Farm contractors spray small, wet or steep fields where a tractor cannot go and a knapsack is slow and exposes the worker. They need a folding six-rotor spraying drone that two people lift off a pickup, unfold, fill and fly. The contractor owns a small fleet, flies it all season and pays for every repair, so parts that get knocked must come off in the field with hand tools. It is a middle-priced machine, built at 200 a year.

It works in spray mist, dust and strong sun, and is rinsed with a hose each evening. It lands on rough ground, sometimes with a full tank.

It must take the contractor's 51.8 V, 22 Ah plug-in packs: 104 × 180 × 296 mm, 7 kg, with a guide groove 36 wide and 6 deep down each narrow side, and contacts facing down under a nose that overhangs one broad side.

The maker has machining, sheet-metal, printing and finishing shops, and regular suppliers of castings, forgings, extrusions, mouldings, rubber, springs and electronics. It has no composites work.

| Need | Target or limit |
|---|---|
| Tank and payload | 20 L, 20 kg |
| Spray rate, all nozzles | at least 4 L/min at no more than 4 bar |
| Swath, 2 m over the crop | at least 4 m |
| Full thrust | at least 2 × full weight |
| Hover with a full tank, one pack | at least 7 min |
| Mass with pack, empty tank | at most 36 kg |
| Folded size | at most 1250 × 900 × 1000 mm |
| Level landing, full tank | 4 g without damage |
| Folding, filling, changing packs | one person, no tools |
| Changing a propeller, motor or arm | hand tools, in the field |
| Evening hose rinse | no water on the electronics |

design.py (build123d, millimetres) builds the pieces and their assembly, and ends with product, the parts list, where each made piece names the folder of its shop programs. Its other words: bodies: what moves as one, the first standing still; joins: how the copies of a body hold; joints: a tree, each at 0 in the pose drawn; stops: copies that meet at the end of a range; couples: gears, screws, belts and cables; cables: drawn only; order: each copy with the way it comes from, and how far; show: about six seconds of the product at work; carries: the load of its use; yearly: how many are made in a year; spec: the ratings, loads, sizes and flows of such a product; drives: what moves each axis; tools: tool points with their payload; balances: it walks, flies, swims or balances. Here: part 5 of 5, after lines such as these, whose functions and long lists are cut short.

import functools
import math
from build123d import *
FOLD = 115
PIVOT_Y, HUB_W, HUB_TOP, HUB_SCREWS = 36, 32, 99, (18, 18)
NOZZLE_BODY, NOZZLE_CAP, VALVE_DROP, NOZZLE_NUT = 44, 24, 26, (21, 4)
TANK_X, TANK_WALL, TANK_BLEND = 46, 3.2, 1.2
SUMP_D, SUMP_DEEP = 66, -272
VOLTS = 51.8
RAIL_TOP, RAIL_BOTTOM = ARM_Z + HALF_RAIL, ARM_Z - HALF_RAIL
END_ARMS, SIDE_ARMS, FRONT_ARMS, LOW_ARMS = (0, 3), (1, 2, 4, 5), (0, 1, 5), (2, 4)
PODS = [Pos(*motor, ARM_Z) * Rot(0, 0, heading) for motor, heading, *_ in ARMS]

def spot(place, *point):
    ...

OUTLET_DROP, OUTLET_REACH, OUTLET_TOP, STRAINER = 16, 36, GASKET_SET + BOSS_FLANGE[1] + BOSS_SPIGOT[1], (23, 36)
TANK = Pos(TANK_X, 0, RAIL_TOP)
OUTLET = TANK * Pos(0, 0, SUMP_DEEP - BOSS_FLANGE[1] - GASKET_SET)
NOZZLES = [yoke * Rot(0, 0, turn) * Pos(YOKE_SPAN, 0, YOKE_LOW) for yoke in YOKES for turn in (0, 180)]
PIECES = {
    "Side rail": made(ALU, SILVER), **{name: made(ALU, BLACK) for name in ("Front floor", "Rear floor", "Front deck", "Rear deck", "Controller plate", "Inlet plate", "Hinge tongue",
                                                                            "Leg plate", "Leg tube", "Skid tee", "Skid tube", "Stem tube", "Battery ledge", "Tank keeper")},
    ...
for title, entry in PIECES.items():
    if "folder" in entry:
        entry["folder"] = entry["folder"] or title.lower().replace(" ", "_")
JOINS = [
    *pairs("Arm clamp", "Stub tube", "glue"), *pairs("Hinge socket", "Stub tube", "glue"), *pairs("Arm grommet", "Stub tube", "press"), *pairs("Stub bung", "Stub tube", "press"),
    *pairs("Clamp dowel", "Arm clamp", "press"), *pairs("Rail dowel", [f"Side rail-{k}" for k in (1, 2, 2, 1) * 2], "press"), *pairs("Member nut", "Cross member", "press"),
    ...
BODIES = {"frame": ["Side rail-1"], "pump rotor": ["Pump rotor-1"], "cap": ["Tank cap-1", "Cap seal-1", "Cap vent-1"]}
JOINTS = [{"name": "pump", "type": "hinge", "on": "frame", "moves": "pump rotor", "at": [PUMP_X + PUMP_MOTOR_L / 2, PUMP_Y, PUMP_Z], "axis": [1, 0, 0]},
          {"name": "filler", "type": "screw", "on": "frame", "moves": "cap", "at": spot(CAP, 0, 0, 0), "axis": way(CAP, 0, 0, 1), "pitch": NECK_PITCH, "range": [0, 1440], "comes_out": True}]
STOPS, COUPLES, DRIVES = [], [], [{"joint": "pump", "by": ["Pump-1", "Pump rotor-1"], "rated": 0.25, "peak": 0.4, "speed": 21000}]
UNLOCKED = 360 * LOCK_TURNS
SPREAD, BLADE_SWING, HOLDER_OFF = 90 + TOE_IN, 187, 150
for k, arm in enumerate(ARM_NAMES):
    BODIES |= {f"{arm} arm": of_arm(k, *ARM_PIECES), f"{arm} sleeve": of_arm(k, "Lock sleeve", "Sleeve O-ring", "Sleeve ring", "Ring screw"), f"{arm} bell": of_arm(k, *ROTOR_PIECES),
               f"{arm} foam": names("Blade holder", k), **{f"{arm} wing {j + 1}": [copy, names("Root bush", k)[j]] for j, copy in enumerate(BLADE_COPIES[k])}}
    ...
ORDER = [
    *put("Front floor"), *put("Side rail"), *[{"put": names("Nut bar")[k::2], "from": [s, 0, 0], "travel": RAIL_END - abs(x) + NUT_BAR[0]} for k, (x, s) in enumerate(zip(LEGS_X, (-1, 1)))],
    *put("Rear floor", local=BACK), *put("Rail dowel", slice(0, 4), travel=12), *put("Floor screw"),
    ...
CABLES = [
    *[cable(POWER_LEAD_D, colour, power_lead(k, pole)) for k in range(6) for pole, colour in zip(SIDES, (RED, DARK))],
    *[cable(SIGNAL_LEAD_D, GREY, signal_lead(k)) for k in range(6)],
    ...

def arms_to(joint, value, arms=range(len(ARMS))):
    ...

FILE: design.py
product = {
    "name": "Folding six-rotor spraying drone, 20 L",
    "yearly": 200,
    "pieces": PIECES,
    "bodies": BODIES,
    "joins": JOINS,
    "joints": JOINTS,
    "stops": STOPS,
    "couples": COUPLES,
    "drives": DRIVES,
    "tools": [{"on": "Tank-1", "at": [TANK_X, 0, RAIL_TOP - 60], "payload_kg": 20}],
    "balances": True,
    "cables": CABLES,
    "order": ORDER,
    "carries": [{"on": ["Tank-1"], "newtons": 200}],
    "show": [
        {"move": arms_to("holder.slide", HOLDER_OFF), "seconds": 0.4},
        {"move": arms_to("holder.turn", 180), "seconds": 0.3},
        {"move": {**arms_to("blade 1", SPREAD), **arms_to("blade 2", SPREAD)}, "seconds": 0.8},
        {"light": True, "seconds": 0.2},
        {"move": {**arms_to("rotor", 1800), "pump": 1800}, "seconds": 2, "steady": True},
        {"move": {**arms_to("blade 1", 0), **arms_to("blade 2", 0)}, "seconds": 0.6},
        {"move": {**arms_to("holder.turn", 0), **arms_to("lock.turn", UNLOCKED)}, "seconds": 0.4},
        {"move": arms_to("holder.slide", 0, SIDE_ARMS), "seconds": 0.3},
        {"move": arms_to("fold", FOLD, (0, 2, 3, 4)), "seconds": 0.8},
        {"move": arms_to("fold", FOLD, (1, 5)), "seconds": 0.8},
        {"move": arms_to("lock.turn", 0, END_ARMS), "seconds": 0.2},
        {"move": arms_to("holder.slide", 0, END_ARMS), "seconds": 0.3}],
    "spec": {"grams": 28500, "volts": VOLTS, "watts": 6200,
             "loads": [{"on": "Prop hub-2", "newtons": 216, "way": [0, 0, 1], "at": spot(PODS[1], 0, 0, HUB_TOP)}],  # a rotor's full thrust
             "flows": [{"of": "water", "bar": 0.1, "in": spot(TANK, 0, 0, SUMP_DEEP + 60), "out": spot(OUTLET, OUTLET_REACH - 2, 0, -OUTLET_DROP), "bore": 2},
                       {"of": "water", "bar": 4, "in": spot(NOZZLES[0], 0, 0, 15), "out": spot(NOZZLES[0], 0, 0, 2 - NOZZLE_BODY - NOZZLE_CAP), "bore": 1}]},
}
